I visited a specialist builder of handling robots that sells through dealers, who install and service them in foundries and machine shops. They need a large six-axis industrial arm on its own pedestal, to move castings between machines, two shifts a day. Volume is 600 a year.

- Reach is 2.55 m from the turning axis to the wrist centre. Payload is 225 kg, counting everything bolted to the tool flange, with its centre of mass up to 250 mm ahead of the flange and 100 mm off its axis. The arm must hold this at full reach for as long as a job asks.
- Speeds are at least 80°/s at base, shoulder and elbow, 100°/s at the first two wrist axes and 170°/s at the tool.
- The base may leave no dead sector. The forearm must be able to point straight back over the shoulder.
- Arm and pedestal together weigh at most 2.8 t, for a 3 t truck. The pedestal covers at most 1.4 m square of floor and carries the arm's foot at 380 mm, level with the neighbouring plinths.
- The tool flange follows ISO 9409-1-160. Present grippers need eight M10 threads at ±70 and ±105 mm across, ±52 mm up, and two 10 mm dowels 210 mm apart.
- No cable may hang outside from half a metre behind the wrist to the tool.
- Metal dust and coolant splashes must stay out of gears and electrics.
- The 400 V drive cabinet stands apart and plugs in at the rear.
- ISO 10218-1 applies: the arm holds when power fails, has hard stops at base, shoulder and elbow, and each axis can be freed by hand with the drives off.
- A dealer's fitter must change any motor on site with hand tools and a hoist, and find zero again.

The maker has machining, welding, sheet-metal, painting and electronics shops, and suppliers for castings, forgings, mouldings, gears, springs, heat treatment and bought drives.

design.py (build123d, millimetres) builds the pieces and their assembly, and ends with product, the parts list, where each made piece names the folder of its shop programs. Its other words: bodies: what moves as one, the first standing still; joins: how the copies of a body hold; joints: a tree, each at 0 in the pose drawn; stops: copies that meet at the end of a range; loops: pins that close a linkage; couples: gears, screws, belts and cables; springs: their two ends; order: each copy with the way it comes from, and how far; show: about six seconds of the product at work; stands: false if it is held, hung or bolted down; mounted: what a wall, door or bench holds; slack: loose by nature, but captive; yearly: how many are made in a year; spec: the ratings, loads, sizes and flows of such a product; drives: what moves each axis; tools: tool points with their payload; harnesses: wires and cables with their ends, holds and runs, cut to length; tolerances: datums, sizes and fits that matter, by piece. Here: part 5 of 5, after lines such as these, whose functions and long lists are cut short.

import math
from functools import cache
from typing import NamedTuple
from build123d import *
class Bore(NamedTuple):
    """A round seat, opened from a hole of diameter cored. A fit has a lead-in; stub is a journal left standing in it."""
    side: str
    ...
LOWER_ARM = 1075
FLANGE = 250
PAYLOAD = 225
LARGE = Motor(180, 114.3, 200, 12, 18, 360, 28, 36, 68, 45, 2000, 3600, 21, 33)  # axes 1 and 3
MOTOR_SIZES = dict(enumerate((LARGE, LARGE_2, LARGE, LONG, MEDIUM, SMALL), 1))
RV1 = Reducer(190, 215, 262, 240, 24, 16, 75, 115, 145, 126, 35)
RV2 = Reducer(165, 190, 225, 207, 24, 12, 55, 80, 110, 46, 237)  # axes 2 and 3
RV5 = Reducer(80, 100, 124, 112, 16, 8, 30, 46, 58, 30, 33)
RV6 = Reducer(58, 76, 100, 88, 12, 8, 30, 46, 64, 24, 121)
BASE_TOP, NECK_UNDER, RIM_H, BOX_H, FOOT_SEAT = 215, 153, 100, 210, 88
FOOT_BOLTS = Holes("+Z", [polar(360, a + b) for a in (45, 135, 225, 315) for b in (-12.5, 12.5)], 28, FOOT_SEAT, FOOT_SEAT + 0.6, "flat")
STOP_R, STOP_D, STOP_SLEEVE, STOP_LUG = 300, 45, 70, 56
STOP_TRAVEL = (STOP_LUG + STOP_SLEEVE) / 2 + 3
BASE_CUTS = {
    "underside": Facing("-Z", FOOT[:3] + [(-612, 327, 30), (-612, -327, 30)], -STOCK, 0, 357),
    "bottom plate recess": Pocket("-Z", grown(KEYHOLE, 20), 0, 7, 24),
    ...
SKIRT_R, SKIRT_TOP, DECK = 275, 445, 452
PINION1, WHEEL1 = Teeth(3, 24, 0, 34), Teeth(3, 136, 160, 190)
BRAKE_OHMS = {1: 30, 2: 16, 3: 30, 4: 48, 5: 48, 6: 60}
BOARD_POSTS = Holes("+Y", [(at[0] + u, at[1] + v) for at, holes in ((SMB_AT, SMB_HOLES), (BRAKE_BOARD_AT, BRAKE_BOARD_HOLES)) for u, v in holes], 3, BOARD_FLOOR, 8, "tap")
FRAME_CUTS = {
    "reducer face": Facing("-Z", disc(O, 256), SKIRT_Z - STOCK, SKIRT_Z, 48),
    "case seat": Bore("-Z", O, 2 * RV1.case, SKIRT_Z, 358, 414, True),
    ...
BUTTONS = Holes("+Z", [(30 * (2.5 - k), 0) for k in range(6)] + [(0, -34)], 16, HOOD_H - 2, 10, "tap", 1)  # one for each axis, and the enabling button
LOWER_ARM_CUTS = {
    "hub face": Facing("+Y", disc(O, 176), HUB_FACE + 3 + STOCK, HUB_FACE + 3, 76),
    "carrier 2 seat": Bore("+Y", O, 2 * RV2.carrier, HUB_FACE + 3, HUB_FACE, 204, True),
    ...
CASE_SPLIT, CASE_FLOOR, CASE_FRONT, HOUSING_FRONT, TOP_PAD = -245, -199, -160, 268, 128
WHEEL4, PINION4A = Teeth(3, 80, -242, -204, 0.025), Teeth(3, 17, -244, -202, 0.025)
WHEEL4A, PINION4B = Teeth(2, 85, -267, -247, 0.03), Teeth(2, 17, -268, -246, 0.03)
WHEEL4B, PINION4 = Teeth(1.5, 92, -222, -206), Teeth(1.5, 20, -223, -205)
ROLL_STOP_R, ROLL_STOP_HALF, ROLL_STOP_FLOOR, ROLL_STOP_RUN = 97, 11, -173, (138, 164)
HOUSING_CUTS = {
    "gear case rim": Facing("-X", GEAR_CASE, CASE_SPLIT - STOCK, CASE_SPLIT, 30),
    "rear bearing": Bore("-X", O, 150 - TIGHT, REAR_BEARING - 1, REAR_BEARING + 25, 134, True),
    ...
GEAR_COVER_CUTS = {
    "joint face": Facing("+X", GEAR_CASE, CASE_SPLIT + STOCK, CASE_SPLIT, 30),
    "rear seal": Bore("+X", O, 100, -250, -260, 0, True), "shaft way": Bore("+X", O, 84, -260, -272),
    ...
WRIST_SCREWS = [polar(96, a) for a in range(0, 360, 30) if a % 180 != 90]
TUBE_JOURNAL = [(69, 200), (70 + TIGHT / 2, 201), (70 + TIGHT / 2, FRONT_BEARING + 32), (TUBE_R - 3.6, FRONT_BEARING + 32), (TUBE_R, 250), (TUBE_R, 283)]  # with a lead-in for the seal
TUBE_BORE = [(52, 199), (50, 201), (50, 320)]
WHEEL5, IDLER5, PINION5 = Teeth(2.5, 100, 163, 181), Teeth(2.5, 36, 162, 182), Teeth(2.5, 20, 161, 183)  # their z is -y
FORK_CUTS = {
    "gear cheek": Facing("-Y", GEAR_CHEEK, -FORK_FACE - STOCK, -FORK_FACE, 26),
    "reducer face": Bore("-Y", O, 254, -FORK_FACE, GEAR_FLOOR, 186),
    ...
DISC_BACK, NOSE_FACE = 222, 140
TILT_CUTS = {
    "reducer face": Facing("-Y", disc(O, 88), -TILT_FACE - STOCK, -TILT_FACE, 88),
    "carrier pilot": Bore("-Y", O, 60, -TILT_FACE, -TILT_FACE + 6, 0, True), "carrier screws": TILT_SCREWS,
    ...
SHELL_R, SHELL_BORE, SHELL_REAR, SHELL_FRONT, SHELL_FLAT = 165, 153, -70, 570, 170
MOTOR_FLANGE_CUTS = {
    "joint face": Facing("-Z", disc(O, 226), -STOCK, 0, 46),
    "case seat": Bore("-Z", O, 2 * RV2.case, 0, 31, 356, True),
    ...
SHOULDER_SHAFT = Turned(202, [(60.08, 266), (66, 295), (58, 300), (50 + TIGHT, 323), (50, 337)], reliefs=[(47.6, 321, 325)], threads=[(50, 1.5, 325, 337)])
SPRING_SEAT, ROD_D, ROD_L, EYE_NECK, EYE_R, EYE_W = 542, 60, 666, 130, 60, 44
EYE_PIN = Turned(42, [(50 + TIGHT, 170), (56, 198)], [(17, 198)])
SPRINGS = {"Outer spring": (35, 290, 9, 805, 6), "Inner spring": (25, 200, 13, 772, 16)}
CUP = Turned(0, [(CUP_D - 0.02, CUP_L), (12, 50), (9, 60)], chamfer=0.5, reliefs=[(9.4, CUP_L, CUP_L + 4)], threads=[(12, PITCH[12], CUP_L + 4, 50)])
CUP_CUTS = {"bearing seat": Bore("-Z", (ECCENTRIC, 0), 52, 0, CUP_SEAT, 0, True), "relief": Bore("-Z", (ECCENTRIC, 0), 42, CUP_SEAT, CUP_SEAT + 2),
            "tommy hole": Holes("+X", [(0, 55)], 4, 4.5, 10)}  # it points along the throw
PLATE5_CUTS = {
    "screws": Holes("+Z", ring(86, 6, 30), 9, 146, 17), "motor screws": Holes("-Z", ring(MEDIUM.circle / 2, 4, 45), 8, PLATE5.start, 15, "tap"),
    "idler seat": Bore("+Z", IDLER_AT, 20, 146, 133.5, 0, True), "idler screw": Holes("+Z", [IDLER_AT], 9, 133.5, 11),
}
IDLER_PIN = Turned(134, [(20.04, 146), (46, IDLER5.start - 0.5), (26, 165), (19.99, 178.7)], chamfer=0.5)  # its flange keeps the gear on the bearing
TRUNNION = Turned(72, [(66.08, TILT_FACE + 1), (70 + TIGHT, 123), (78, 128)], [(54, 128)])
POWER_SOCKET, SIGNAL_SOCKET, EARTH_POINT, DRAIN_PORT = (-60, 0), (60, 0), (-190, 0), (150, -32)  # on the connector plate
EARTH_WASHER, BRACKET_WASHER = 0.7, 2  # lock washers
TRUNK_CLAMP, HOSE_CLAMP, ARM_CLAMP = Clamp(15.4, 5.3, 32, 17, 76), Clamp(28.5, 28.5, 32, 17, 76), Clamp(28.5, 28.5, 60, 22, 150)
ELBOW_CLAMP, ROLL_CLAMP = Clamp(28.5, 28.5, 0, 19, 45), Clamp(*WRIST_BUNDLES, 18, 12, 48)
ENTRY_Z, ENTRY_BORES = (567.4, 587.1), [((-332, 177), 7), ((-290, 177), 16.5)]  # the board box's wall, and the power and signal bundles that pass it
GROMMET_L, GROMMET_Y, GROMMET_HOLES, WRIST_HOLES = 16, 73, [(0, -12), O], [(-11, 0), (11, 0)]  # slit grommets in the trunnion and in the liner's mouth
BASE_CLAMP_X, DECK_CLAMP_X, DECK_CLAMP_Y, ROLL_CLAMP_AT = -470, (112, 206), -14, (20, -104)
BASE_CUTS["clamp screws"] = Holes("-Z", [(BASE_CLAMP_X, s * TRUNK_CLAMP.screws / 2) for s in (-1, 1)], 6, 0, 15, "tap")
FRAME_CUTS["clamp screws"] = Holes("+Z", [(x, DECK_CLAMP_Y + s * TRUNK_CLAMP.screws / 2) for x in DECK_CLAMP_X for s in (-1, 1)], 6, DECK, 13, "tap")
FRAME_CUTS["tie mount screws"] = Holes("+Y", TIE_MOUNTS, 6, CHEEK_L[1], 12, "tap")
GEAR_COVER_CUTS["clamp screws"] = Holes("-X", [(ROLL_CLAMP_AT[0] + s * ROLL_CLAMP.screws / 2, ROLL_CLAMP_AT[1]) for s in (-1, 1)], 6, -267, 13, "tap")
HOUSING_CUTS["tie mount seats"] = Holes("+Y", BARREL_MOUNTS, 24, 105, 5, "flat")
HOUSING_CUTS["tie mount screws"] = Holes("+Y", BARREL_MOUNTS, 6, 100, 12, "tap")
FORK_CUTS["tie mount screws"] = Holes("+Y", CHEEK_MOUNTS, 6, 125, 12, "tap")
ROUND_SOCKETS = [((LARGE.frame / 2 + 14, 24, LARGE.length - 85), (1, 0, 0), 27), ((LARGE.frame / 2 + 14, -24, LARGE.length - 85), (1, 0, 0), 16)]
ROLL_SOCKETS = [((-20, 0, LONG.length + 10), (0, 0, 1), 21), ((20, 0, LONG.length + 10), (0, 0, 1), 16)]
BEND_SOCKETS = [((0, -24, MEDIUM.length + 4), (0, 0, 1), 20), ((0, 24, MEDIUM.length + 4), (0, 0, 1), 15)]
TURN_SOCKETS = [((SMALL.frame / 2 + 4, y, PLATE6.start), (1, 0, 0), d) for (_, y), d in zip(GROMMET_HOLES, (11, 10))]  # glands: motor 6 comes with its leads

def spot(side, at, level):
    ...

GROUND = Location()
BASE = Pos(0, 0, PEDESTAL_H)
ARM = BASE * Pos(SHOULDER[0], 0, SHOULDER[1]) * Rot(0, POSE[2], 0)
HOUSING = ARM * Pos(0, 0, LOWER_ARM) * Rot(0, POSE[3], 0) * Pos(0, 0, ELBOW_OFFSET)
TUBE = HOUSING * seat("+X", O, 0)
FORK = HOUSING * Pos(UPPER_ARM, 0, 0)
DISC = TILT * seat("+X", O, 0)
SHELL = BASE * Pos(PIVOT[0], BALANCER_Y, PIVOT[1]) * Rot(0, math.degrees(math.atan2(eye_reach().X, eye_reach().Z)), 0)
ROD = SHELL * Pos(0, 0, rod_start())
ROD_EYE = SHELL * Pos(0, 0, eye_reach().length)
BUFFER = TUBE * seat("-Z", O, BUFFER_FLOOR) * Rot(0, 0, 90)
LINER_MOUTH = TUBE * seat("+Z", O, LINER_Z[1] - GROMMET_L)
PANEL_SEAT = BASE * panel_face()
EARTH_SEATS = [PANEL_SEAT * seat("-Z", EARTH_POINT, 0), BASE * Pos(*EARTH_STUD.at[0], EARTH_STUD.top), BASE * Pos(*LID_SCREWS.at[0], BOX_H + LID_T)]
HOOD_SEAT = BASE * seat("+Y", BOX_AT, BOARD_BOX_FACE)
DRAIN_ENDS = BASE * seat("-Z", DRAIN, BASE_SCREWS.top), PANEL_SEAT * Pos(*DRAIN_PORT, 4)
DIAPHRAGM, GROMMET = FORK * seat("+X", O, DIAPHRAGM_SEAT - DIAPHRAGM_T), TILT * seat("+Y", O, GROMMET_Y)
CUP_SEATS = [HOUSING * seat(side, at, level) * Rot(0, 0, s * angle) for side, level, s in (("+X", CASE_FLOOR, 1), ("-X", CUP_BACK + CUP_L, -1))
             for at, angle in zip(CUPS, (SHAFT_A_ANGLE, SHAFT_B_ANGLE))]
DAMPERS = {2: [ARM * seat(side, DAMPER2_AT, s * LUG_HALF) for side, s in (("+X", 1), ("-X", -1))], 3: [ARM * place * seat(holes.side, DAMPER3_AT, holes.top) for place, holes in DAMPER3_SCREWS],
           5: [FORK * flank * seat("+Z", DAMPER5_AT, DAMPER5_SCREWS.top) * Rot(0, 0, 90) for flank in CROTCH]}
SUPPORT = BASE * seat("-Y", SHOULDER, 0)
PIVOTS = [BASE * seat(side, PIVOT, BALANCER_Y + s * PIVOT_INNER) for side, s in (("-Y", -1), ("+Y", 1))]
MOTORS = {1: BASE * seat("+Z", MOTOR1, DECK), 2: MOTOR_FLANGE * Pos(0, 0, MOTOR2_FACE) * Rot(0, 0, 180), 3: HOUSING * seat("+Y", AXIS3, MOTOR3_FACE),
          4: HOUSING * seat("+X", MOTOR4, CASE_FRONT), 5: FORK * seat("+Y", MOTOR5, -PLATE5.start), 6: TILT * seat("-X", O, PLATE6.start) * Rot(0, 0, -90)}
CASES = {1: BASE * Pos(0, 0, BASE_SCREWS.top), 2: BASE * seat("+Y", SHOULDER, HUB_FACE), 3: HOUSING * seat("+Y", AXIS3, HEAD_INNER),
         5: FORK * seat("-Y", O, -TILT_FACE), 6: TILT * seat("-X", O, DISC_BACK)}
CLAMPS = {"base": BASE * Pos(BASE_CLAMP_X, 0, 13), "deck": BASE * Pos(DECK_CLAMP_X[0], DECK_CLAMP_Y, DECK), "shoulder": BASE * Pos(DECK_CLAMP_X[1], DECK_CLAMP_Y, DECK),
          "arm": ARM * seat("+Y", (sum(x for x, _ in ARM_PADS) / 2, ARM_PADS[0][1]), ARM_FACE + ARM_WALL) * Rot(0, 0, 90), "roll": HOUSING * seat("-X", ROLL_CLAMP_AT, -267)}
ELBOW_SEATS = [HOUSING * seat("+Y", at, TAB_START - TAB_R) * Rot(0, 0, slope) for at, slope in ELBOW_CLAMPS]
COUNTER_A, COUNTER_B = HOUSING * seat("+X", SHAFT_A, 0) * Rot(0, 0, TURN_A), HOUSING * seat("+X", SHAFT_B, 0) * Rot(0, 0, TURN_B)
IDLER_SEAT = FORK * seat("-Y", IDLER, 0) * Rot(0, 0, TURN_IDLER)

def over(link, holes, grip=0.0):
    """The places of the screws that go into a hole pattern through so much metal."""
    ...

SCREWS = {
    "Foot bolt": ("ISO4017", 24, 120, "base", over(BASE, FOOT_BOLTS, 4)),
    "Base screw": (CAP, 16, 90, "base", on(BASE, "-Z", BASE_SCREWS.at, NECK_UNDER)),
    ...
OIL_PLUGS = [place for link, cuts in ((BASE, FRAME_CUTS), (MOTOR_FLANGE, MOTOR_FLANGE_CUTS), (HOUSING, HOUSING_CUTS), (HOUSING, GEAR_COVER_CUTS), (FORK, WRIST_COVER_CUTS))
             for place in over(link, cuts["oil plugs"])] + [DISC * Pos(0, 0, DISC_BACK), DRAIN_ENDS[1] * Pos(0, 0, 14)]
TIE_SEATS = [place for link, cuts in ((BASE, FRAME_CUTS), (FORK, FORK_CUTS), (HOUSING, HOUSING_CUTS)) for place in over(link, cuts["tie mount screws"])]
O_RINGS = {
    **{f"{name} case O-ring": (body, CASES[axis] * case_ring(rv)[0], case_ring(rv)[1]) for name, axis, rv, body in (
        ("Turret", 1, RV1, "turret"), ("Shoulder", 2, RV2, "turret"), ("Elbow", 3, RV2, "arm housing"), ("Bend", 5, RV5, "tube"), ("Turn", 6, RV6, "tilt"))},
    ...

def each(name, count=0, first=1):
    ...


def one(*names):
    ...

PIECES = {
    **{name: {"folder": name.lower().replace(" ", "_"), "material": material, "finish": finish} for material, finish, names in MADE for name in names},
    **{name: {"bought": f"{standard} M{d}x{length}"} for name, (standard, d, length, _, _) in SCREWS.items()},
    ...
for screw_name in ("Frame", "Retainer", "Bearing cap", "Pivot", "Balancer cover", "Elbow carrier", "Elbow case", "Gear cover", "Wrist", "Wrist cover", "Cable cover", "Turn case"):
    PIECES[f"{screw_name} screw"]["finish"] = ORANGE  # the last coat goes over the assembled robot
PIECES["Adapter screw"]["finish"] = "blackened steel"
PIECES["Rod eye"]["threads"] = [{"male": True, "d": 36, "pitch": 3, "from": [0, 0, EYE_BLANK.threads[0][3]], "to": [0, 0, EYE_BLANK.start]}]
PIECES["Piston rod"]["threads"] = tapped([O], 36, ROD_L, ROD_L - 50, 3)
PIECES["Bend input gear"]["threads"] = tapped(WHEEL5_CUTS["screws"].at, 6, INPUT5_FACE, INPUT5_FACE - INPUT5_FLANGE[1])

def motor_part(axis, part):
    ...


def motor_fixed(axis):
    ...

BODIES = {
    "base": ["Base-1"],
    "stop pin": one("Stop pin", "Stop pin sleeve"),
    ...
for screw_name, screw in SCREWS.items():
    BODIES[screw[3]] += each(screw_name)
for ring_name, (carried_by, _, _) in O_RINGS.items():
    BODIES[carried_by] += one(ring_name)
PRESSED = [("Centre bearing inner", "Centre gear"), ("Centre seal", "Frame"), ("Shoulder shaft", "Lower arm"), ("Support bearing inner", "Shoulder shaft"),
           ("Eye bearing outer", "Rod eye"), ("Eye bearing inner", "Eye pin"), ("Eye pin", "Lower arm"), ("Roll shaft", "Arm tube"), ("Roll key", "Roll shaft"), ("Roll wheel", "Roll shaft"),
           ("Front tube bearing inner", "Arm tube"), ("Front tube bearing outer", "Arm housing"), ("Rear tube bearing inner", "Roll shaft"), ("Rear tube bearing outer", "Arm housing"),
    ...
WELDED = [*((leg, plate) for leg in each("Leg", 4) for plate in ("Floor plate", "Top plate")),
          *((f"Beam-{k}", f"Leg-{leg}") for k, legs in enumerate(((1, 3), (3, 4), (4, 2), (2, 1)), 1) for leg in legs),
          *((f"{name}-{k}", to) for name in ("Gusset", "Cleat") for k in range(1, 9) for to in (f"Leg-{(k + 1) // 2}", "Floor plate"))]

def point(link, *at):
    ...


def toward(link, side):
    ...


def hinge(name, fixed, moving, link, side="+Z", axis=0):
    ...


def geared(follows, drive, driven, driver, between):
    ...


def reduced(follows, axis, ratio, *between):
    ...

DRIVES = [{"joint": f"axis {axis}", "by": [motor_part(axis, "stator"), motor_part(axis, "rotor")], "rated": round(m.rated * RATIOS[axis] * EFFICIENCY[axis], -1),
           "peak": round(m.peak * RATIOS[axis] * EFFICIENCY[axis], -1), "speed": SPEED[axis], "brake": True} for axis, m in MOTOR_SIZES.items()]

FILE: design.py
def put(names, link=None, side="+Z", travel=60):
    names = [names] if isinstance(names, str) else names
    return {"put": [n if n[0] == "@" else one(n)[0] for n in names], **({"from": toward(link, side), "travel": travel} if link is not None else {})}


def lead_in(name, link, *moves):
    return {**put(name), "path": [toward(link, move) for move in moves]}


def screw_in(name):
    return put(each(name), SCREWS[name][4][0], "+Z", SCREWS[name][2] + 25)


def rings(name, k=1):
    return [f"{name} inner-{k}", f"{name} outer-{k}"]


def fit_reducer(axis, link, side, travel, *gears, then=()):
    return [group(f"{axis} reducer", put([f"{axis} reducer case", f"{axis} reducer carrier", *gears]),
                  *(put(name, face, "+Z", 120) for name, (_, face, _) in O_RINGS.items() if name.startswith(axis)), *then), put(f"@{axis} reducer", link, side, travel)]


def group(name, *steps):
    return {"group": name, "steps": list(steps)}


def fit_motor(axis, pinion=None, travel=120):
    steps = [put([*motor_fixed(axis), motor_part(axis, "rotor")]), put(motor_part(axis, "O-ring"), MOTORS[axis], "-Z", 20), *([put(pinion, MOTORS[axis], "-Z")] if pinion else [])]
    return [group(f"motor {axis}", *steps), put(f"@motor {axis}", MOTORS[axis], "+Z", travel), screw_in(f"Motor {axis} screw")]


def fit_dampers(name, axis):
    return [step for k, place in enumerate(DAMPERS[axis]) for step in (put(f"{name} damper-{k + 1}", place, "+Z", 30), put(each(f"{name} damper screw", 2, 2 * k + 1), place, "+Z", 80))]


def fit_cups(first):
    return [put(each(name, 2, first), CUP_SEATS[first - 1], side, travel) for name, side, travel in (("Cup O-ring", "-Z", 90), ("Eccentric cup", "-Z", 120), ("Cup nut", "+Z", 35))]


def plug(*numbers):
    return put([f"Oil plug-{k}" for k in numbers], OIL_PLUGS[numbers[0] - 1], "+Z", 15)


ORDER = [
    put("Floor plate"), put(each("Leg", 4), GROUND), put(each("Gusset", 8), GROUND, "+Z", 340), put(each("Cleat", 8), GROUND, "+Z", 340), put(each("Beam", 4), GROUND, "+Z", 130),
    put("Top plate", GROUND), put(each("Guide sleeve", 2), GROUND),
    group("foot", put("Frame"), put("Centre seal", BASE, "-Z", 200),
          *fit_reducer("Turret", BASE, "-Z", 200, then=[group("centre gear", put("Centre gear"), put(rings("Centre bearing"), BASE)), put("@centre gear", BASE, "+Z", 90)]),
          screw_in("Frame screw"), plug(1, 2),
          group("base", put("Base"), put(each("Filter plug", 2), BASE, "-Z", 20), put("Stop pin", BASE), put("Stop pin retainer", BASE, "+Z", 110), screw_in("Retainer screw"), put("Stop pin sleeve", BASE, "+Z", 90)), put("@base", BASE, "-Z", 100), screw_in("Base screw"),
          put("Drain stem", BASE, "-Z", 230), put("Guide O-ring", BASE, "-Z", 200), put("Cable guide", BASE, "-Z", 460), screw_in("Cable guide screw"),
          put("Guide collar", BASE), screw_in("Collar screw"), put("Bottom plate", BASE, "-Z"), screw_in("Bottom plate screw"), put("Filter plug-3", BASE, "-Z", 20)),
    put("@foot", BASE), *(lead_in(f"Foot {name}-{k}", BASE, (0, 0, 130), (0, math.copysign(300, y), 0)) for name in ("washer", "bolt") for k, (_, y) in enumerate(FOOT_BOLTS.at, 1)),
    group("connector plate", put("Connector plate"), put(["Power socket", "Signal socket"], PANEL_SEAT), screw_in("Socket screw"),
          put("Earth lock washer", PANEL_SEAT, "-Z"), screw_in("Earth screw"), put("Drain port", PANEL_SEAT), plug(12)),
    put("Connector plate gasket", PANEL_SEAT), put("@connector plate", PANEL_SEAT), screw_in("Connector plate screw"), put("Earth lock washer-2", BASE), screw_in("Base earth screw"),
    put([*each("Trunk clamp", 2), "Hose clamp"], BASE, "+Z", 220), screw_in("Base clamp screw"), screw_in("Deck clamp screw"), put(each("Tie mount", 4), BASE, "+Y", 15),
    *fit_motor(1, "Turret pinion"),

    group("balanced arm",
          group("balancer", put("Balancer shell"),
                group("rod guide", put("Rod guide"), put("Rod bush-1", SHELL, "-Z"), put("Rod bush-2", SHELL)), put("@rod guide", SHELL, "+Z", 180), screw_in("Rod guide screw"),
                put("Outer spring", SHELL, "-Z", 630), put("Inner spring", SHELL, "-Z", 630),
                group("piston", put("Piston rod"), put("Piston", SHELL, "-Z"), screw_in("Piston screw")), put("@piston", SHELL, "-Z", 800),
                group("eye", put("Rod eye"), put(rings("Eye bearing"), SHELL, "+Y")), put("@eye", SHELL),
                put("Lifting eye", SHELL, "-X"), put("Eye spacer-1", SHELL, "-Y"), put("Wide eye spacer", SHELL, "+Y")),
          put("Lower arm"), *fit_dampers("Shoulder", 2), *fit_dampers("Elbow", 3), put("Arm clamp", ARM, "+Y", 260), screw_in("Arm clamp screw"),
          put("@balancer", SHELL, "-Z", 300), put("Eye pin", ARM, "-Y", 250), put("Eye pin washer", ARM, "-Y", 100), put("Eye pin screw", ARM, "-Y", 270)),
    put("@balanced arm", BASE, "+Z", 600),
    *(step for k, place in enumerate(PIVOTS, 1) for step in (group(f"pivot {k}", put(f"Pivot housing-{k}"), put(f"Pivot bush-{k}", place)), put(f"@pivot {k}", place))), screw_in("Pivot screw"),
    put("Shoulder shaft", SUPPORT, "+Z", 150), put(rings("Support bearing"), SUPPORT),  # the press bears on the shaft's boss through the open hub
    *fit_reducer("Shoulder", BASE, "+Y", 100), screw_in("Shoulder carrier screw"), put("Motor flange", BASE, "+Y", 120), screw_in("Shoulder case screw"), *fit_motor(2, "Shoulder input gear"), plug(3, 4),
    put("Shoulder lock nut", SUPPORT), put("Bearing cap", SUPPORT), screw_in("Bearing cap screw"),
    group("upper arm", put("Arm housing"), *fit_cups(1),
          group("roll buffer", put("Roll damper"), put("Buffer shoe-1", BUFFER, "+X"), put("Buffer shoe-2", BUFFER, "-X")), put("@roll buffer", BUFFER, "+Z", 110), put("Buffer keeper", BUFFER), put(each("Keeper screw"), BUFFER, "+Z", 70),
          put(rings("Front tube bearing"), TUBE, "+Z", 70), put("Front tube seal", TUBE),
          group("tube", put("Arm tube"), put("Roll shaft", TUBE, "-Z", 100),
                group("liner", put("Cable liner"), put("Holder post", TUBE, "+Z", 240), screw_in("Pinch screw")), lead_in("@liner", TUBE, (0, 0.5, 0), (0, 0, 1000)),
                put("Holder cap", TUBE, "-Y"), screw_in("Holder screw"), put("Wrist dowel", TUBE)),
          put("@tube", TUBE, "+Z", 560), put(rings("Rear tube bearing"), TUBE, "-Z", 140), put("Third shaft bearing outer-1", TUBE, "-Z", 140),
          put("Preload shim", TUBE, "-Z", 110), lead_in("Roll key", TUBE, (14, 0, 0), (0, 0, -110)), put("Roll stop", TUBE, "-Z", 100),
          put("Roll wheel", TUBE, "-Z", 110), put("Roll lock nut", TUBE, "-Z"),
          group("second shaft", put("Second pinion shaft"), put("First wheel", TUBE), put(rings("Second shaft bearing"), TUBE)), put("@second shaft", TUBE, "-Z", 120),
          group("third shaft", put("Third pinion shaft"), put("Second wheel", TUBE, "-Z"), put("Third shaft bearing inner-1", TUBE), put("Third shaft bearing inner-2", TUBE, "-Z")),
          put("@third shaft", TUBE, "-Z", 120), put(rings("Second shaft bearing", 2), TUBE, "-Z"), put("Third shaft bearing outer-2", TUBE, "-Z"),
          put(each("Cover dowel", 2), TUBE, "-Z"), group("gear cover", put("Gear cover"), put("Rear tube seal", TUBE), *fit_cups(3)), put("@gear cover", TUBE, "-Z"), screw_in("Gear cover screw"), plug(7, 8),
          put("Roll clamp", TUBE, "-Z"), screw_in("Roll clamp screw"), put(each("Tie mount", 2, 7), HOUSING, "+Y"), *fit_motor(4, "Roll pinion"),
          *fit_reducer("Elbow", HOUSING, "-Y", 330), screw_in("Elbow case screw"), *fit_motor(3, "Elbow input gear", 280), plug(5, 6)),
    put("@upper arm", ARM, "+Y", 100), screw_in("Elbow carrier screw"),
    group("hose bracket", put("Hose bracket"), put(each("Elbow clamp", 2), HOUSING, "+Y"), screw_in("Elbow clamp screw")), put("@hose bracket", HOUSING, "+Z", 100),
    put(each("Bracket lock washer", 4), HOUSING), screw_in("Bracket screw"),
    put(each("Board spacer", len(BOARD_POSTS.at)), BASE, "+Y", 80), put(["Measurement board", "Brake release board"], BASE, "+Y", 80), screw_in("Board screw"), put("Cable entry", BASE, "+Y"),
    put("Liner grommet", TUBE),  # the harnesses are laid by now, and their four wrist plugs hang out of the tube
    group("wrist", put("Wrist fork"), put("Wrist bracket", FORK), screw_in("Wrist bracket screw"), *fit_dampers("Wrist", 5), put("Wrist diaphragm", FORK, "-X"),
          group("tilt", put("Tilt body"), group("turn drive", put("Turn motor plate"), *fit_motor(6, "Turn input gear")), put("@turn drive", DISC, "+Z", 220), *fit_reducer("Turn", DISC, "+Z", 80),
                screw_in("Turn case screw"), plug(11), put("Tool disc", DISC), screw_in("Tool disc screw")),
          put("@tilt", FORK, "+X", 320), *fit_reducer("Bend", FORK, "-Y", 80, "Bend input gear"), screw_in("Bend case screw"), screw_in("Bend carrier screw"),
          group("trunnion", put("Trunnion"), put(rings("Trunnion bearing"), FORK, "-Y"), put("Trunnion spacer", FORK, "-Y")), put("@trunnion", FORK, "+Y", 90), put("Trunnion grommet", FORK, "+Y", 80),
          group("bend drive", put("Bend motor plate"), put("Idler pin", FORK, "-Y"), screw_in("Idler pin screw"), *fit_motor(5, "Bend pinion")), put("@bend drive", FORK, "-Y", 270), screw_in("Motor plate screw"),
          put("Bend wheel", FORK, "-Y"), screw_in("Bend wheel screw"), group("idler", put("Idler gear"), put(rings("Idler bearing"), FORK, "-Y")), put("@idler", FORK, "-Y"),
          put("Idler washer", FORK, "-Y"), screw_in("Idler screw"),
          put("Wrist gear cover", FORK, "-Y"), screw_in("Wrist cover screw"), plug(9, 10), put(each("Tie mount", 2, 5), FORK, "+Y")),
    put("@wrist", TUBE), *(lead_in(f"Wrist screw-{k}", TUBE, (0, 0, -95), (*at, 0)) for k, at in enumerate(WRIST_SCREWS, 1)),
    put("Adapter dowel", DISC), put("Tool adapter", DISC, "+Z", 20), put(each("Adapter screw"), DISC, "+Z", 210),
    put(each("Adapter plate dowel", 2), DISC), put("Adapter plate", DISC, "+Z", 20), screw_in("Adapter plate screw"),
    put("Balancer cover", SHELL, "-Z"), screw_in("Balancer cover screw"),  # a hydraulic press on the cover's holes has held the springs until here, where axis 2 has its bearings, brake and load
    group("board cover", put("Board cover"), put(each("Brake release button", len(BUTTONS.at)), HOOD_SEAT)), put("Board cover gasket", HOOD_SEAT), put("@board cover", HOOD_SEAT), screw_in("Board cover screw"),
    put("Wrist cover gasket", FORK, "+Y"), put("Wrist cable cover", FORK, "+Y"), screw_in("Cable cover screw"),
    put("Rear cover gasket", BASE), put("Rear cover", BASE), put("Earth lock washer-3", BASE), screw_in("Rear cover screw"),
]

# ---------------------------------------------------------------- Wiring
# The cabinet, which is left out, holds the drives, the supplies and their fuses; its stop circuit drops the drives' contactors and the release line.
# 400 V, three phases for each motor from its own drive, 21 A (axes 1 to 3), 7.4 A (4), 6 A (5) and 3.7 A (6): power socket, power harness.
# 24 V 4.5 A and the release line: power socket, brake release board, and from there a pair to each brake in the power harness and one to each button.
# The steady 24 V reaches a brake only through two contacts in series, the enabling button and that axis's own. If either sticks, the watch line tells the cabinet.
# The six motors' thermistors lie in one loop, which the cabinet watches: power socket, power harness.
# Protective earth: a core to each motor, and from the socket's two earth terminals one to the base's stud and one to the connector plate. The foot bolts, on bare seats, bond the pedestal.
# 24 V 30 mA and RS-485: signal socket, measurement board, and from there a screened cable to each resolver in the signal harness.
# Both harnesses run from the base to four plugs under the wrist's cable cover, where the wrist parts: two on motor 5, and two on the leads that motor 6 comes with.
# Every screen has a pin, and the board's posts bond it to the frame.
# Along axes 1, 4 and 5 nothing binds the bundles, so each core and cable twists by itself. The fitter clamps them untwisted with each axis in the middle of its range.
# Each way, that is 470 degrees a metre on the 3.1 mm cores in axis 1, and 310 and 330 on the 5 mm cables in axes 4 and 5.
POWER, SIGNAL = 0, 1
WIRE = "{} mm2 PTFE flex 600 V {}"
WRIST_PLUG_TYPES = "Mini-Fit 2x4", "Micro-Fit 2x4"
MOTOR_PLUGS = {**{axis: (ROUND_SOCKETS, "M23 8", "M12 8") for axis in (1, 2, 3)}, 4: (ROLL_SOCKETS, "M17 8", "M12 8"), 5: (BEND_SOCKETS, *WRIST_PLUG_TYPES)}
# The standard 3 + PE + 4 servo insert: power contacts 1, 3 and 4, earth on 2; auxiliary contacts 5 and 6 for the brake, 7 and 8 for the thermistor
MOTOR_PINS = ((1, "U", "black"), (2, "PE", "green-yellow"), (3, "W", "grey"), (4, "V", "brown"))
WRIST_ON = each("Wrist screw")[-1]


def site(link, at, **ways):
    return {"at": point(link, *at), **{word: toward(link, side) for word, side in ways.items()}}


def led(link, *points):
    return [point(link, *at) for at in points]


def motor_ends(kind, *axes):
    return {f"{('motor', 'resolver')[kind]} {axis}": {"on": motor_part(axis, "housing"), "by": MOTOR_PLUGS[axis][1 + kind], "keyed": "by its label and the length of its branch", **({"after": WRIST_ON} if axis == 5 else {}),
                              **site(MOTORS[axis], MOTOR_PLUGS[axis][0][kind][0], out=MOTOR_PLUGS[axis][0][kind][1], row="+Y")} for axis in axes}


def wrist_plug(kind, mate, lead=False):
    """One half of the inline pair between a harness and motor 6's lead."""
    at, along, sign = (((-245, 138, 80), "X", "-+"[lead]), ((-325, 141, -30), "Z", "+-"[lead]))[kind]
    return {"on": "Wrist fork-1", "by": WRIST_PLUG_TYPES[kind], "mates": mate, "after": WRIST_ON, **site(FORK, at, out=sign + along, row="+Y")}


def turn_lead(kind, name, mate, *way_on):
    """Motor 6 goes into the tilt body behind its leads, which are drawn out through the trunnion's bore with their plugs on."""
    return {"name": name, "after": "Trunnion grommet-1",
            "ends": {"gland": {"on": motor_part(6, "housing"), "by": "lead", "pitch": 0.6, **site(MOTORS[6], TURN_SOCKETS[kind][0], out="+X", row="+Z")}, "plug": wrist_plug(kind, mate, True)},
            "holds": {"trunnion": {"by": "Trunnion grommet-1", **site(GROMMET, (*GROMMET_HOLES[kind], GROMMET_L / 2), along="+Z")},
                      "cheek": {"tie": f"Tie mount-{5 + kind}", "after": WRIST_ON, **site(TIE_SEATS[4 + kind], (0, 0, 11), along="+X")}},
            "runs": [["gland", 31, "trunnion", *way_on, "plug"]]}


def holds(kind):
    """What grips the power or the signal harness, from the base to the wrist."""
    clamps = {"base": ("Trunk clamp-1", TRUNK_CLAMP), "deck": ("Trunk clamp-2", TRUNK_CLAMP), "shoulder": ("Hose clamp-1", HOSE_CLAMP), "arm": ("Arm clamp-1", ARM_CLAMP),
              "roll": ("Roll clamp-1", ROLL_CLAMP)}
    ties = {"front tie": (1, 11 + 4 * kind), "rear tie": (3, 11 + 4 * kind), "barrel": (7, 12)}
    return {**{name: {"by": copy, **site(CLAMPS[name], (0, (0.5 - kind) * size.apart, size.height), along="+X")} for name, (copy, size) in clamps.items()},
            **{name: {"tie": f"Tie mount-{first + kind}", **site(TIE_SEATS[first + kind - 1], (0, 0, height), along="+X")} for name, (first, height) in ties.items()},
            "entry": {"by": "Cable entry-1", **site(BASE, (*ENTRY_BORES[kind][0], sum(ENTRY_Z) / 2), along="+Z")},
            "elbow": {"by": f"Elbow clamp-{1 + kind}", **site(ELBOW_SEATS[kind], (0, 0, ELBOW_CLAMP.height), along="+X")},
            "bracket": {"tie": "Hose bracket-1", **site(HOUSING, (290 + 22 * kind, 48, TOP_PAD - 8), along="+Y")},
            "mouth": {"by": "Liner grommet-1", "after": "Liner grommet-1", **site(LINER_MOUTH, (*WRIST_HOLES[kind], GROMMET_L / 2), along="+Z")}}


def motor_wires(axis):
    """The phases and earth from the socket, the brake's pair from its board, and the thermistor loop on to the next motor."""
    m, to = MOTOR_SIZES[axis], f"motor {axis}"
    return [*([f"{net}{axis}", f"socket.{4 * axis - 3 + k}", f"{to}.{pin}", WIRE.format(4 if m.frame == LARGE.frame else 1, colour), m.amps * (net != "PE")] for k, (pin, net, colour) in enumerate(MOTOR_PINS)),
            *([net, f"brakes.{axis + 6 * k}", f"{to}.{5 + k}", WIRE.format(0.5, colour), 24 / BRAKE_OHMS[axis]] for k, (net, colour) in enumerate(((f"BRAKE{axis}", "red"), ("GND", "blue")))),
            [f"PTC{axis}", f"{to}.8", f"motor {axis + 1}.7" if axis < 6 else "socket.30", WIRE.format(0.25, "white"), 0.01]]


def screened(source, to, d, amps, *nets):
    """Twisted pairs, pin to pin, and the screen's drain wire on the pin after them."""
    cores = [*zip(nets, ("white", "brown", "green", "yellow", "grey", "pink")), ("SCREEN", "black")]
    return {"kind": f"{len(nets)}x{0.25 if amps > 0.01 else 0.14} screened robot cable, twisted pairs", "d": d, "from": source, "to": to,
            "cores": [[net, str(pin), str(pin), colour, amps * (net != "SCREEN")] for pin, (net, colour) in enumerate(cores, 1)]}


def resolver_cable(axis, source, to):
    return screened(source, to, 5, 0.01, *(f"{winding}_{end}" for winding in ("EXC", f"SIN{axis}", f"COS{axis}") for end in ("HI", "LO")))


def covered(cover, *via):
    return {"via": list(via), "cover": cover}


HARNESSES = [
    {"name": "Power", "after": "Cable entry-1",
     "ends": {"socket": {"on": "Power socket-1", "by": "screw", "amps": 40, **site(PANEL_SEAT, (*POWER_SOCKET, -10), out="-Z", row="+X"),
                         "pins": {str(k + 1): point(PANEL_SEAT, POWER_SOCKET[0] + 7 * (k // 4 - 3.5), 7 * (k % 4 - 1.5), -10) for k in range(30)}
                         | {str(pin): point(PANEL_SEAT, POWER_SOCKET[0] + u, 0, -10) for pin, u in ((31, -36), (32, 36))}},
              "base earth": {"on": "Base earth screw-1", "by": "ring M6", **site(EARTH_SEATS[1], (0, 0, EARTH_WASHER), out="-Y", row="+Z")},
              "plate earth": {"on": "Earth screw-1", "by": "ring M6", **site(PANEL_SEAT, (*EARTH_POINT, -EARTH_WASHER), out="+X", row="-Z")},
              "supply": {"board": "Brake release board-1", "ref": "J1"}, "brakes": {"board": "Brake release board-1", "ref": "J2"}, **motor_ends(POWER, *MOTOR_PLUGS),
              "motor 6": wrist_plug(POWER, "Motor 6 lead.plug")},
     "holds": {**holds(POWER), "turret": site(BASE, (140, DECK_CLAMP_Y + 16, DECK + 17), along="+X"), "window": site(BASE, (150, 110, 484), along="+Y"),
               "side": site(HOUSING, (286, 150, 80), along=(0, 1, -1)), "wrist": site(FORK, (-306, 105, 34), along="+Y"), "collar": site(BASE, (14, 8, 446), along=(1, 0, 2))},
     "runs": [covered("ties", "socket", 220, "base"), ["socket", 170, "plate earth"], ["socket", 300, "base earth"],
              ["base", 860, *led(BASE, (-200, 16, 34), (-30, 14, 60), (0, 10, 200)), "collar"], covered("sleeve", "collar", 108, "deck", 28, "turret", 68, "shoulder"),
              covered("sleeve", "turret", 115, "window", 80, "front tie", 265, "rear tie", 225, "entry"), ["entry", 75, "brakes"], ["entry", 85, "supply"],
              covered("sleeve", "window", 360, *led(BASE, (170, 200, 540), (185, 255, 680)), "motor 1"), covered("sleeve", "window", 580, *led(BASE, (200, 300, 560), (185, 470, 750)), "motor 2"),
              covered("conduit 21", "shoulder", 1040, *led(BASE, (350, 2, 525), (430, 0, 640)), *led(ARM, (20, -30, 20), (40, -130, 250)), "arm"),
              covered("conduit 21", "arm", 985, *led(HOUSING, (91, -285, -282), (54, -282, -195), (66, -280, -113), (119, -280, -43), (200, -280, -3), (276, -282, 0)), "elbow"),
              covered("sleeve", "elbow", 378, *led(HOUSING, (284, -255, 106), (288, -100, 112)), "bracket", 120, "side", 410, *led(HOUSING, (270, 300, -100)), "motor 3"), covered("sleeve", "side", 160, "motor 4"),
              covered("sleeve", "side", 350, *led(HOUSING, (215, 160, -16)), "barrel", 450, *led(HOUSING, (-100, 114, -48), (-146, 70, -155), (-250, 26, -185)), "roll"),
              covered("braid", "roll", 1100, *led(HOUSING, (-292, 4, -40), (-255, -8, -2), (200, -6, 6)), "mouth"),  # a slack braid against chafing; only the roll clamp grips it, and the cores turn inside it
              covered("sleeve", "mouth", 140, "wrist"), ["wrist", 115, "motor 5"], ["wrist", 100, "motor 6"]],
     "wires": [*(wire for axis in MOTORS for wire in motor_wires(axis)), ["PTC0", "socket.29", "motor 1.7", WIRE.format(0.25, "white"), 0.01],
               *([net, f"socket.{24 + pin}", f"supply.{pin}", WIRE.format(0.75, colour), 4.5] for pin, (net, colour) in enumerate((("+24V", "red"), ("RELEASE", "orange"), ("GND", "blue")), 1)),
               ["WATCH", "socket.28", "supply.4", WIRE.format(0.25, "violet"), 0.01],
               *(["PE", f"socket.{pin}", f"{stud} earth.1", WIRE.format(4, "green-yellow")] for pin, stud in ((31, "plate"), (32, "base")))]},
    {"name": "Signal", "after": "Cable entry-1",
     "ends": {"socket": {"on": "Signal socket-1", "by": "solder", "pitch": 3, **site(PANEL_SEAT, (*SIGNAL_SOCKET, -10), out="-Z", row="+X")}, "link": {"board": "Measurement board-1", "ref": "J1"},
              **{f"input {axis}": {"board": "Measurement board-1", "ref": f"J{axis + 1}", "keyed": "by its label"} for axis in MOTORS}, **motor_ends(SIGNAL, *MOTOR_PLUGS),
              "resolver 6": wrist_plug(SIGNAL, "Resolver 6 lead.plug")},
     "holds": {**holds(SIGNAL), "turret": site(BASE, (159, 10, 510), along="+Y"), "window": site(BASE, (150, 96, 524), along="+Y"),
               "side": site(HOUSING, (316, 150, 84), along=(0, 1, -1)), "wrist": site(FORK, (-316, 62, 8), along=(0, 1, 0.45))},
     "runs": [["socket", 220, "base", 900, *led(BASE, (-200, -16, 34), (-40, -18, 90), (0, -20, 200), (5, -22, 400)), "deck", 81, "turret"], ["turret", 81, "shoulder"],
              ["turret", 90, "window"], covered("sleeve", "window", 80, "front tie", 265, "rear tie", 170, "entry"), ["entry", 115, "link"],
              *(["entry", length, f"input {axis}"] for axis, length in enumerate((185, 170, 160, 165, 160, 165), 1)),
              ["window", 290, *led(BASE, (150, 170, 580), (150, 205, 690)), "resolver 1"], ["window", 530, *led(BASE, (225, 300, 610), (215, 470, 715)), "resolver 2"],
              covered("conduit 21", "shoulder", 1040, *led(BASE, (350, -30, 525), (440, -32, 640)), *led(ARM, (50, -55, 0), (90, -140, 250)), "arm"),
              covered("conduit 21", "arm", 1220, *led(ARM, (170, -280, 720)), *led(HOUSING, (127, -300, -182), (134, -305, -90), (186, -310, -39), (263, -312, -13), (394, -305, -10), (465, -298, 20), (440, -296, 88)), "elbow"),
              covered("sleeve", "elbow", 380, *led(HOUSING, (306, -250, 88), (312, -100, 108)), "bracket", 120, "side"), ["side", 425, *led(HOUSING, (290, 320, -70)), "resolver 3"], ["side", 205, "resolver 4"],
              covered("sleeve", "side", 370, *led(HOUSING, (230, 160, 14)), "barrel", 500, *led(HOUSING, (-115, 116, -22), (-152, 96, -160), (-250, 52, -190)), "roll"),
              ["roll", 1100, *led(HOUSING, (-292, 26, -40), (-255, 10, -6), (200, 6, -8)), "mouth", 87, "wrist"], ["wrist", 215, "resolver 5"],
              ["wrist", 118, *led(FORK, (-319, 100, 26), (-323, 130, 24)), "resolver 6"]],
     "cables": [screened("socket", "link", 5.3, 0.03, "+24V", "GND", "RS485_A", "RS485_B"),
                *(resolver_cable(axis, f"input {axis}", f"resolver {axis}") for axis in MOTORS)]},
    {**turn_lead(POWER, "Motor 6 lead", "Power.motor 6", 400, *led(FORK, (35, 160, 20), (25, 172, 65), (-60, 160, 80)), "cheek", 45),
     "wires": [[net, f"gland.{pin}", f"plug.{pin}", size, amps] for pin, (net, _, _, size, amps) in enumerate([*motor_wires(6)[:-1], motor_wires(5)[-1], motor_wires(6)[-1]], 1)]},
    {**turn_lead(SIGNAL, "Resolver 6 lead", "Signal.resolver 6", 362, *led(FORK, (-25, 155, -6), (-110, 188, -32)), "cheek", 88), "cables": [resolver_cable(6, "gland", "plug")]},
    {"name": "Release buttons", "after": "Cable entry-1",
     "ends": {"keys": {"board": "Brake release board-1", "ref": "J3"},
              **{f"button {k}": {"on": f"Brake release button-{k}", "by": "lead", "pitch": 4, **site(place, (0, 0, -28), out="-Z", row="+X")} for k, place in enumerate(over(HOOD_SEAT, BUTTONS), 1)}},
     "holds": {"fan": site(HOOD_SEAT, (20, 34, 16), along="-Y")},
     "runs": [covered("sleeve", "keys", 130, "fan"), *(["fan", length, f"button {k}"] for k, length in enumerate((75, 55, 45, 60, 85, 120, 100), 1))],
     "wires": [*([net, f"keys.{axis + 7 * k}", f"button {axis}.{1 + k}", f"AWG22 {colour}", 24 / ohms] for axis, ohms in BRAKE_OHMS.items() for k, (net, colour) in enumerate(((f"BRAKE{axis}", "white"), ("ARMED", "orange")))),
               ["FUSED", "keys.7", "button 7.1", "AWG20 red", 4.5], ["ARMED", "keys.14", "button 7.2", "AWG20 orange", 4.5]]},
    {"name": "Oil drain", "after": "Drain stem-1",  # axis 1's oil runs off at the rear of the base
     "ends": {"gearbox": {"on": "Drain stem-1", "by": "fitting", **site(DRAIN_ENDS[0], (0, 0, 50), out="+Z")},
              "port": {"on": "Drain port-1", "by": "fitting", "after": "Connector plate screw-1", **site(DRAIN_ENDS[1], (0, 0, -24), out="-Z")}},
     "holds": {},
     "runs": [["gearbox", 720, *led(BASE, (-60, -86, 104), (-240, -52, 92), (-420, -56, 80)), "port"]],
     "cables": [{"kind": "PU hose", "d": 12, "from": "gearbox", "to": "port"}]},
]


def seats(cuts):
    """Bored seats: H7, or centred on a size that has its interference in it."""
    return {"features": [{"at": list(spot(cut.side, cut.at, cut.top + max(-20, min(20, (cut.level - cut.top) / 2)))), "d": cut.d, "size": "H7" if cut.d == round(cut.d, 1) else "JS7"}
                         for cut in cuts.values() if isinstance(cut, Bore) and cut.fit and not cut.stub]}


def journals(sizes, *steps):
    return {"features": [{"at": [0, sizes.outside[k][0] / 2, sizes.outside[k][1] - 6], "size": "js6"} for k in steps]}


TOLERANCES = {
    "Base": seats(BASE_CUTS), "Frame": seats(FRAME_CUTS), "Motor flange": seats(MOTOR_FLANGE_CUTS), "Lower arm": seats(LOWER_ARM_CUTS), "Arm housing": seats(HOUSING_CUTS),
    "Gear cover": seats(GEAR_COVER_CUTS), "Wrist fork": seats(FORK_CUTS), "Tilt body": seats(TILT_CUTS),
    "Shoulder shaft": journals(SHOULDER_SHAFT, 0, 3), "Eye pin": journals(EYE_PIN, 0), "Trunnion": journals(TRUNNION, 0, 1), "Idler pin": journals(IDLER_PIN, 0, 3),
    "Bend motor plate": seats(PLATE5_CUTS), "Eccentric cup": {"features": seats(CUP_CUTS)["features"] + journals(CUP, 0)["features"]},
    "Arm tube": {"features": [{"at": [TUBE_BORE[-1][0], 0, 234], "size": "JS6"}, {"at": [TUBE_JOURNAL[1][0], 0, 234], "size": "js6"}]},
    "together": [["Arm housing", "Gear cover"], ["Arm tube", "Wrist fork"], ["Tool adapter", "Adapter plate"]],  # dowel holes
}

product = {
    "name": "Six-axis industrial robot arm, 2.55 m reach, on a pedestal",
    "yearly": 600,
    "pieces": PIECES,
    "bodies": BODIES,
    "joins": [[*one(*pair), "press"] for pair in PRESSED] + [[*one(*pair), "weld"] for pair in WELDED]
             + [["Cable liner-1", "Holder post-1", "clamp"], *(["Roll damper-1", shoe, "glue"] for shoe in each("Buffer shoe", 2))],
    "joints": [
        hinge("axis 1", "base", "turret", CASES[1], "+Z", 1), hinge("axis 2", "turret", "lower arm", ARM, "+Y", 2),
        hinge("axis 3", "lower arm", "arm housing", ARM * Pos(0, 0, LOWER_ARM), "+Y", 3), hinge("axis 4", "arm housing", "tube", TUBE, "+Z", 4),
        hinge("axis 5", "tube", "tilt", FORK, "+Y", 5), hinge("axis 6", "tilt", "flange", DISC * Pos(0, 0, DISC_BACK), "+Z", 6),
        *(hinge(f"rotor {axis}", body, f"rotor {axis}", MOTORS[axis]) for axis, body in enumerate(("turret", "turret", "arm housing", "arm housing", "tube", "tilt"), 1)),
        hinge("centre gear", "turret", "centre gear", CASES[1]), hinge("second shaft", "arm housing", "second shaft", COUNTER_B), hinge("third shaft", "arm housing", "third shaft", COUNTER_A),
        hinge("idler", "tube", "idler", IDLER_SEAT, "-Z"), hinge("bend input", "tube", "bend input", CASES[5], "-Z"),
        {**hinge("roll stop", "arm housing", "roll stop", TUBE * Pos(0, 0, ROLL_STOP_FLOOR)), "range": [-ROLL_STOP_RUN[0], ROLL_STOP_RUN[0]], "slack": True},
        hinge("balancer swing", "turret", "balancer", SHELL, "+Y"),
        {"name": "balancer stroke", "type": "slide", "on": "balancer", "moves": "balancer rod", "at": point(SHELL, 0, 0, SHELL_FRONT), "axis": toward(SHELL, "+Z"), "range": [-86, 66]},
        {"name": "stop pin", "type": "slide", "on": "base", "moves": "stop pin", "at": point(BASE, -STOP_R, 0, BASE_TOP), "axis": [0, 1, 0], "range": [-STOP_TRAVEL - 0.2, STOP_TRAVEL + 0.2]},
    ],
    "loops": [{"between": ["balancer rod", "lower arm"], "at": point(ROD_EYE, 0, 0, 0), "axis": [0, 1, 0]}],
    # The frame's lug pushes the stop pin along its slot, and the roll wheel the roll stop round its groove. The dampers of axes 1 to 5 meet just past the ranges.
    # No cable crosses axis 6, which the controller alone limits.
    "stops": [*({"joint": "stop pin", "at": s * (STOP_TRAVEL + 0.2), "between": ["Stop pin-1", "Base-1"]} for s in (-1, 1)),
              *({"joint": "roll stop", "at": s * ROLL_STOP_RUN[0], "between": ["Roll stop-1", f"Buffer shoe-{k}"]} for k, s in enumerate((-1, 1), 1))],
    "couples": [
        reduced("centre gear", 1, RV1.ratio, "Centre gear", "Turret reducer carrier"), geared("rotor 1", "centre gear", PINION1, WHEEL1, ("Turret pinion", "Centre gear")),
        reduced("rotor 2", 2, RV2.ratio, "Shoulder input gear", "Shoulder reducer carrier"), reduced("rotor 3", 3, -RV2.ratio, "Elbow input gear", "Elbow reducer carrier"),
        geared("third shaft", "axis 4", PINION4A, WHEEL4, ("Third pinion shaft", "Roll wheel")), geared("second shaft", "third shaft", PINION4B, WHEEL4A, ("Second pinion shaft", "Second wheel")),
        geared("rotor 4", "second shaft", PINION4, WHEEL4B, ("Roll pinion", "First wheel")),
        reduced("bend input", 5, RV5.ratio, "Bend input gear", "Bend reducer carrier"), geared("idler", "bend input", IDLER5, WHEEL5, ("Idler gear", "Bend wheel")),
        geared("rotor 5", "idler", PINION5, IDLER5, ("Bend pinion", "Idler gear")), reduced("rotor 6", 6, -RV6.ratio, "Turn input gear", "Turn reducer carrier"),
    ],
    "springs": [{"copy": f"{name}-1", "from": ["balancer rod", point(ROD, 0, 0, sizes[4])], "to": ["balancer", point(SHELL, 0, 0, SPRING_SEAT)]} for name, sizes in SPRINGS.items()],
    "drives": DRIVES,
    "harnesses": HARNESSES,
    "tools": [{"on": "Tool disc-1", "at": point(DISC, 0, 0, FLANGE), "payload_kg": PAYLOAD}],
    "tolerances": TOLERANCES,
    "order": ORDER,
    "show": [{"move": {f"axis {axis}": angle for axis, angle in enumerate(angles, 1)}, "seconds": seconds} for angles, seconds in (
        ((-45, 60, -60, 0, -30, 0), 1.2), ((-45, 100, -50, 0, -46.5, 90), 0.9), ((10, 55, -80, 90, -60, 180), 1.2), ((70, 95, -45, 0, -46.5, 360), 1.3), ((0, 0, 0, 0, 0, 0), 2.0))],
    "stands": False,
    "mounted": ["Floor plate-1"],
    "spec": {"grams": 1700000 + 540000, "volts": 400},
}
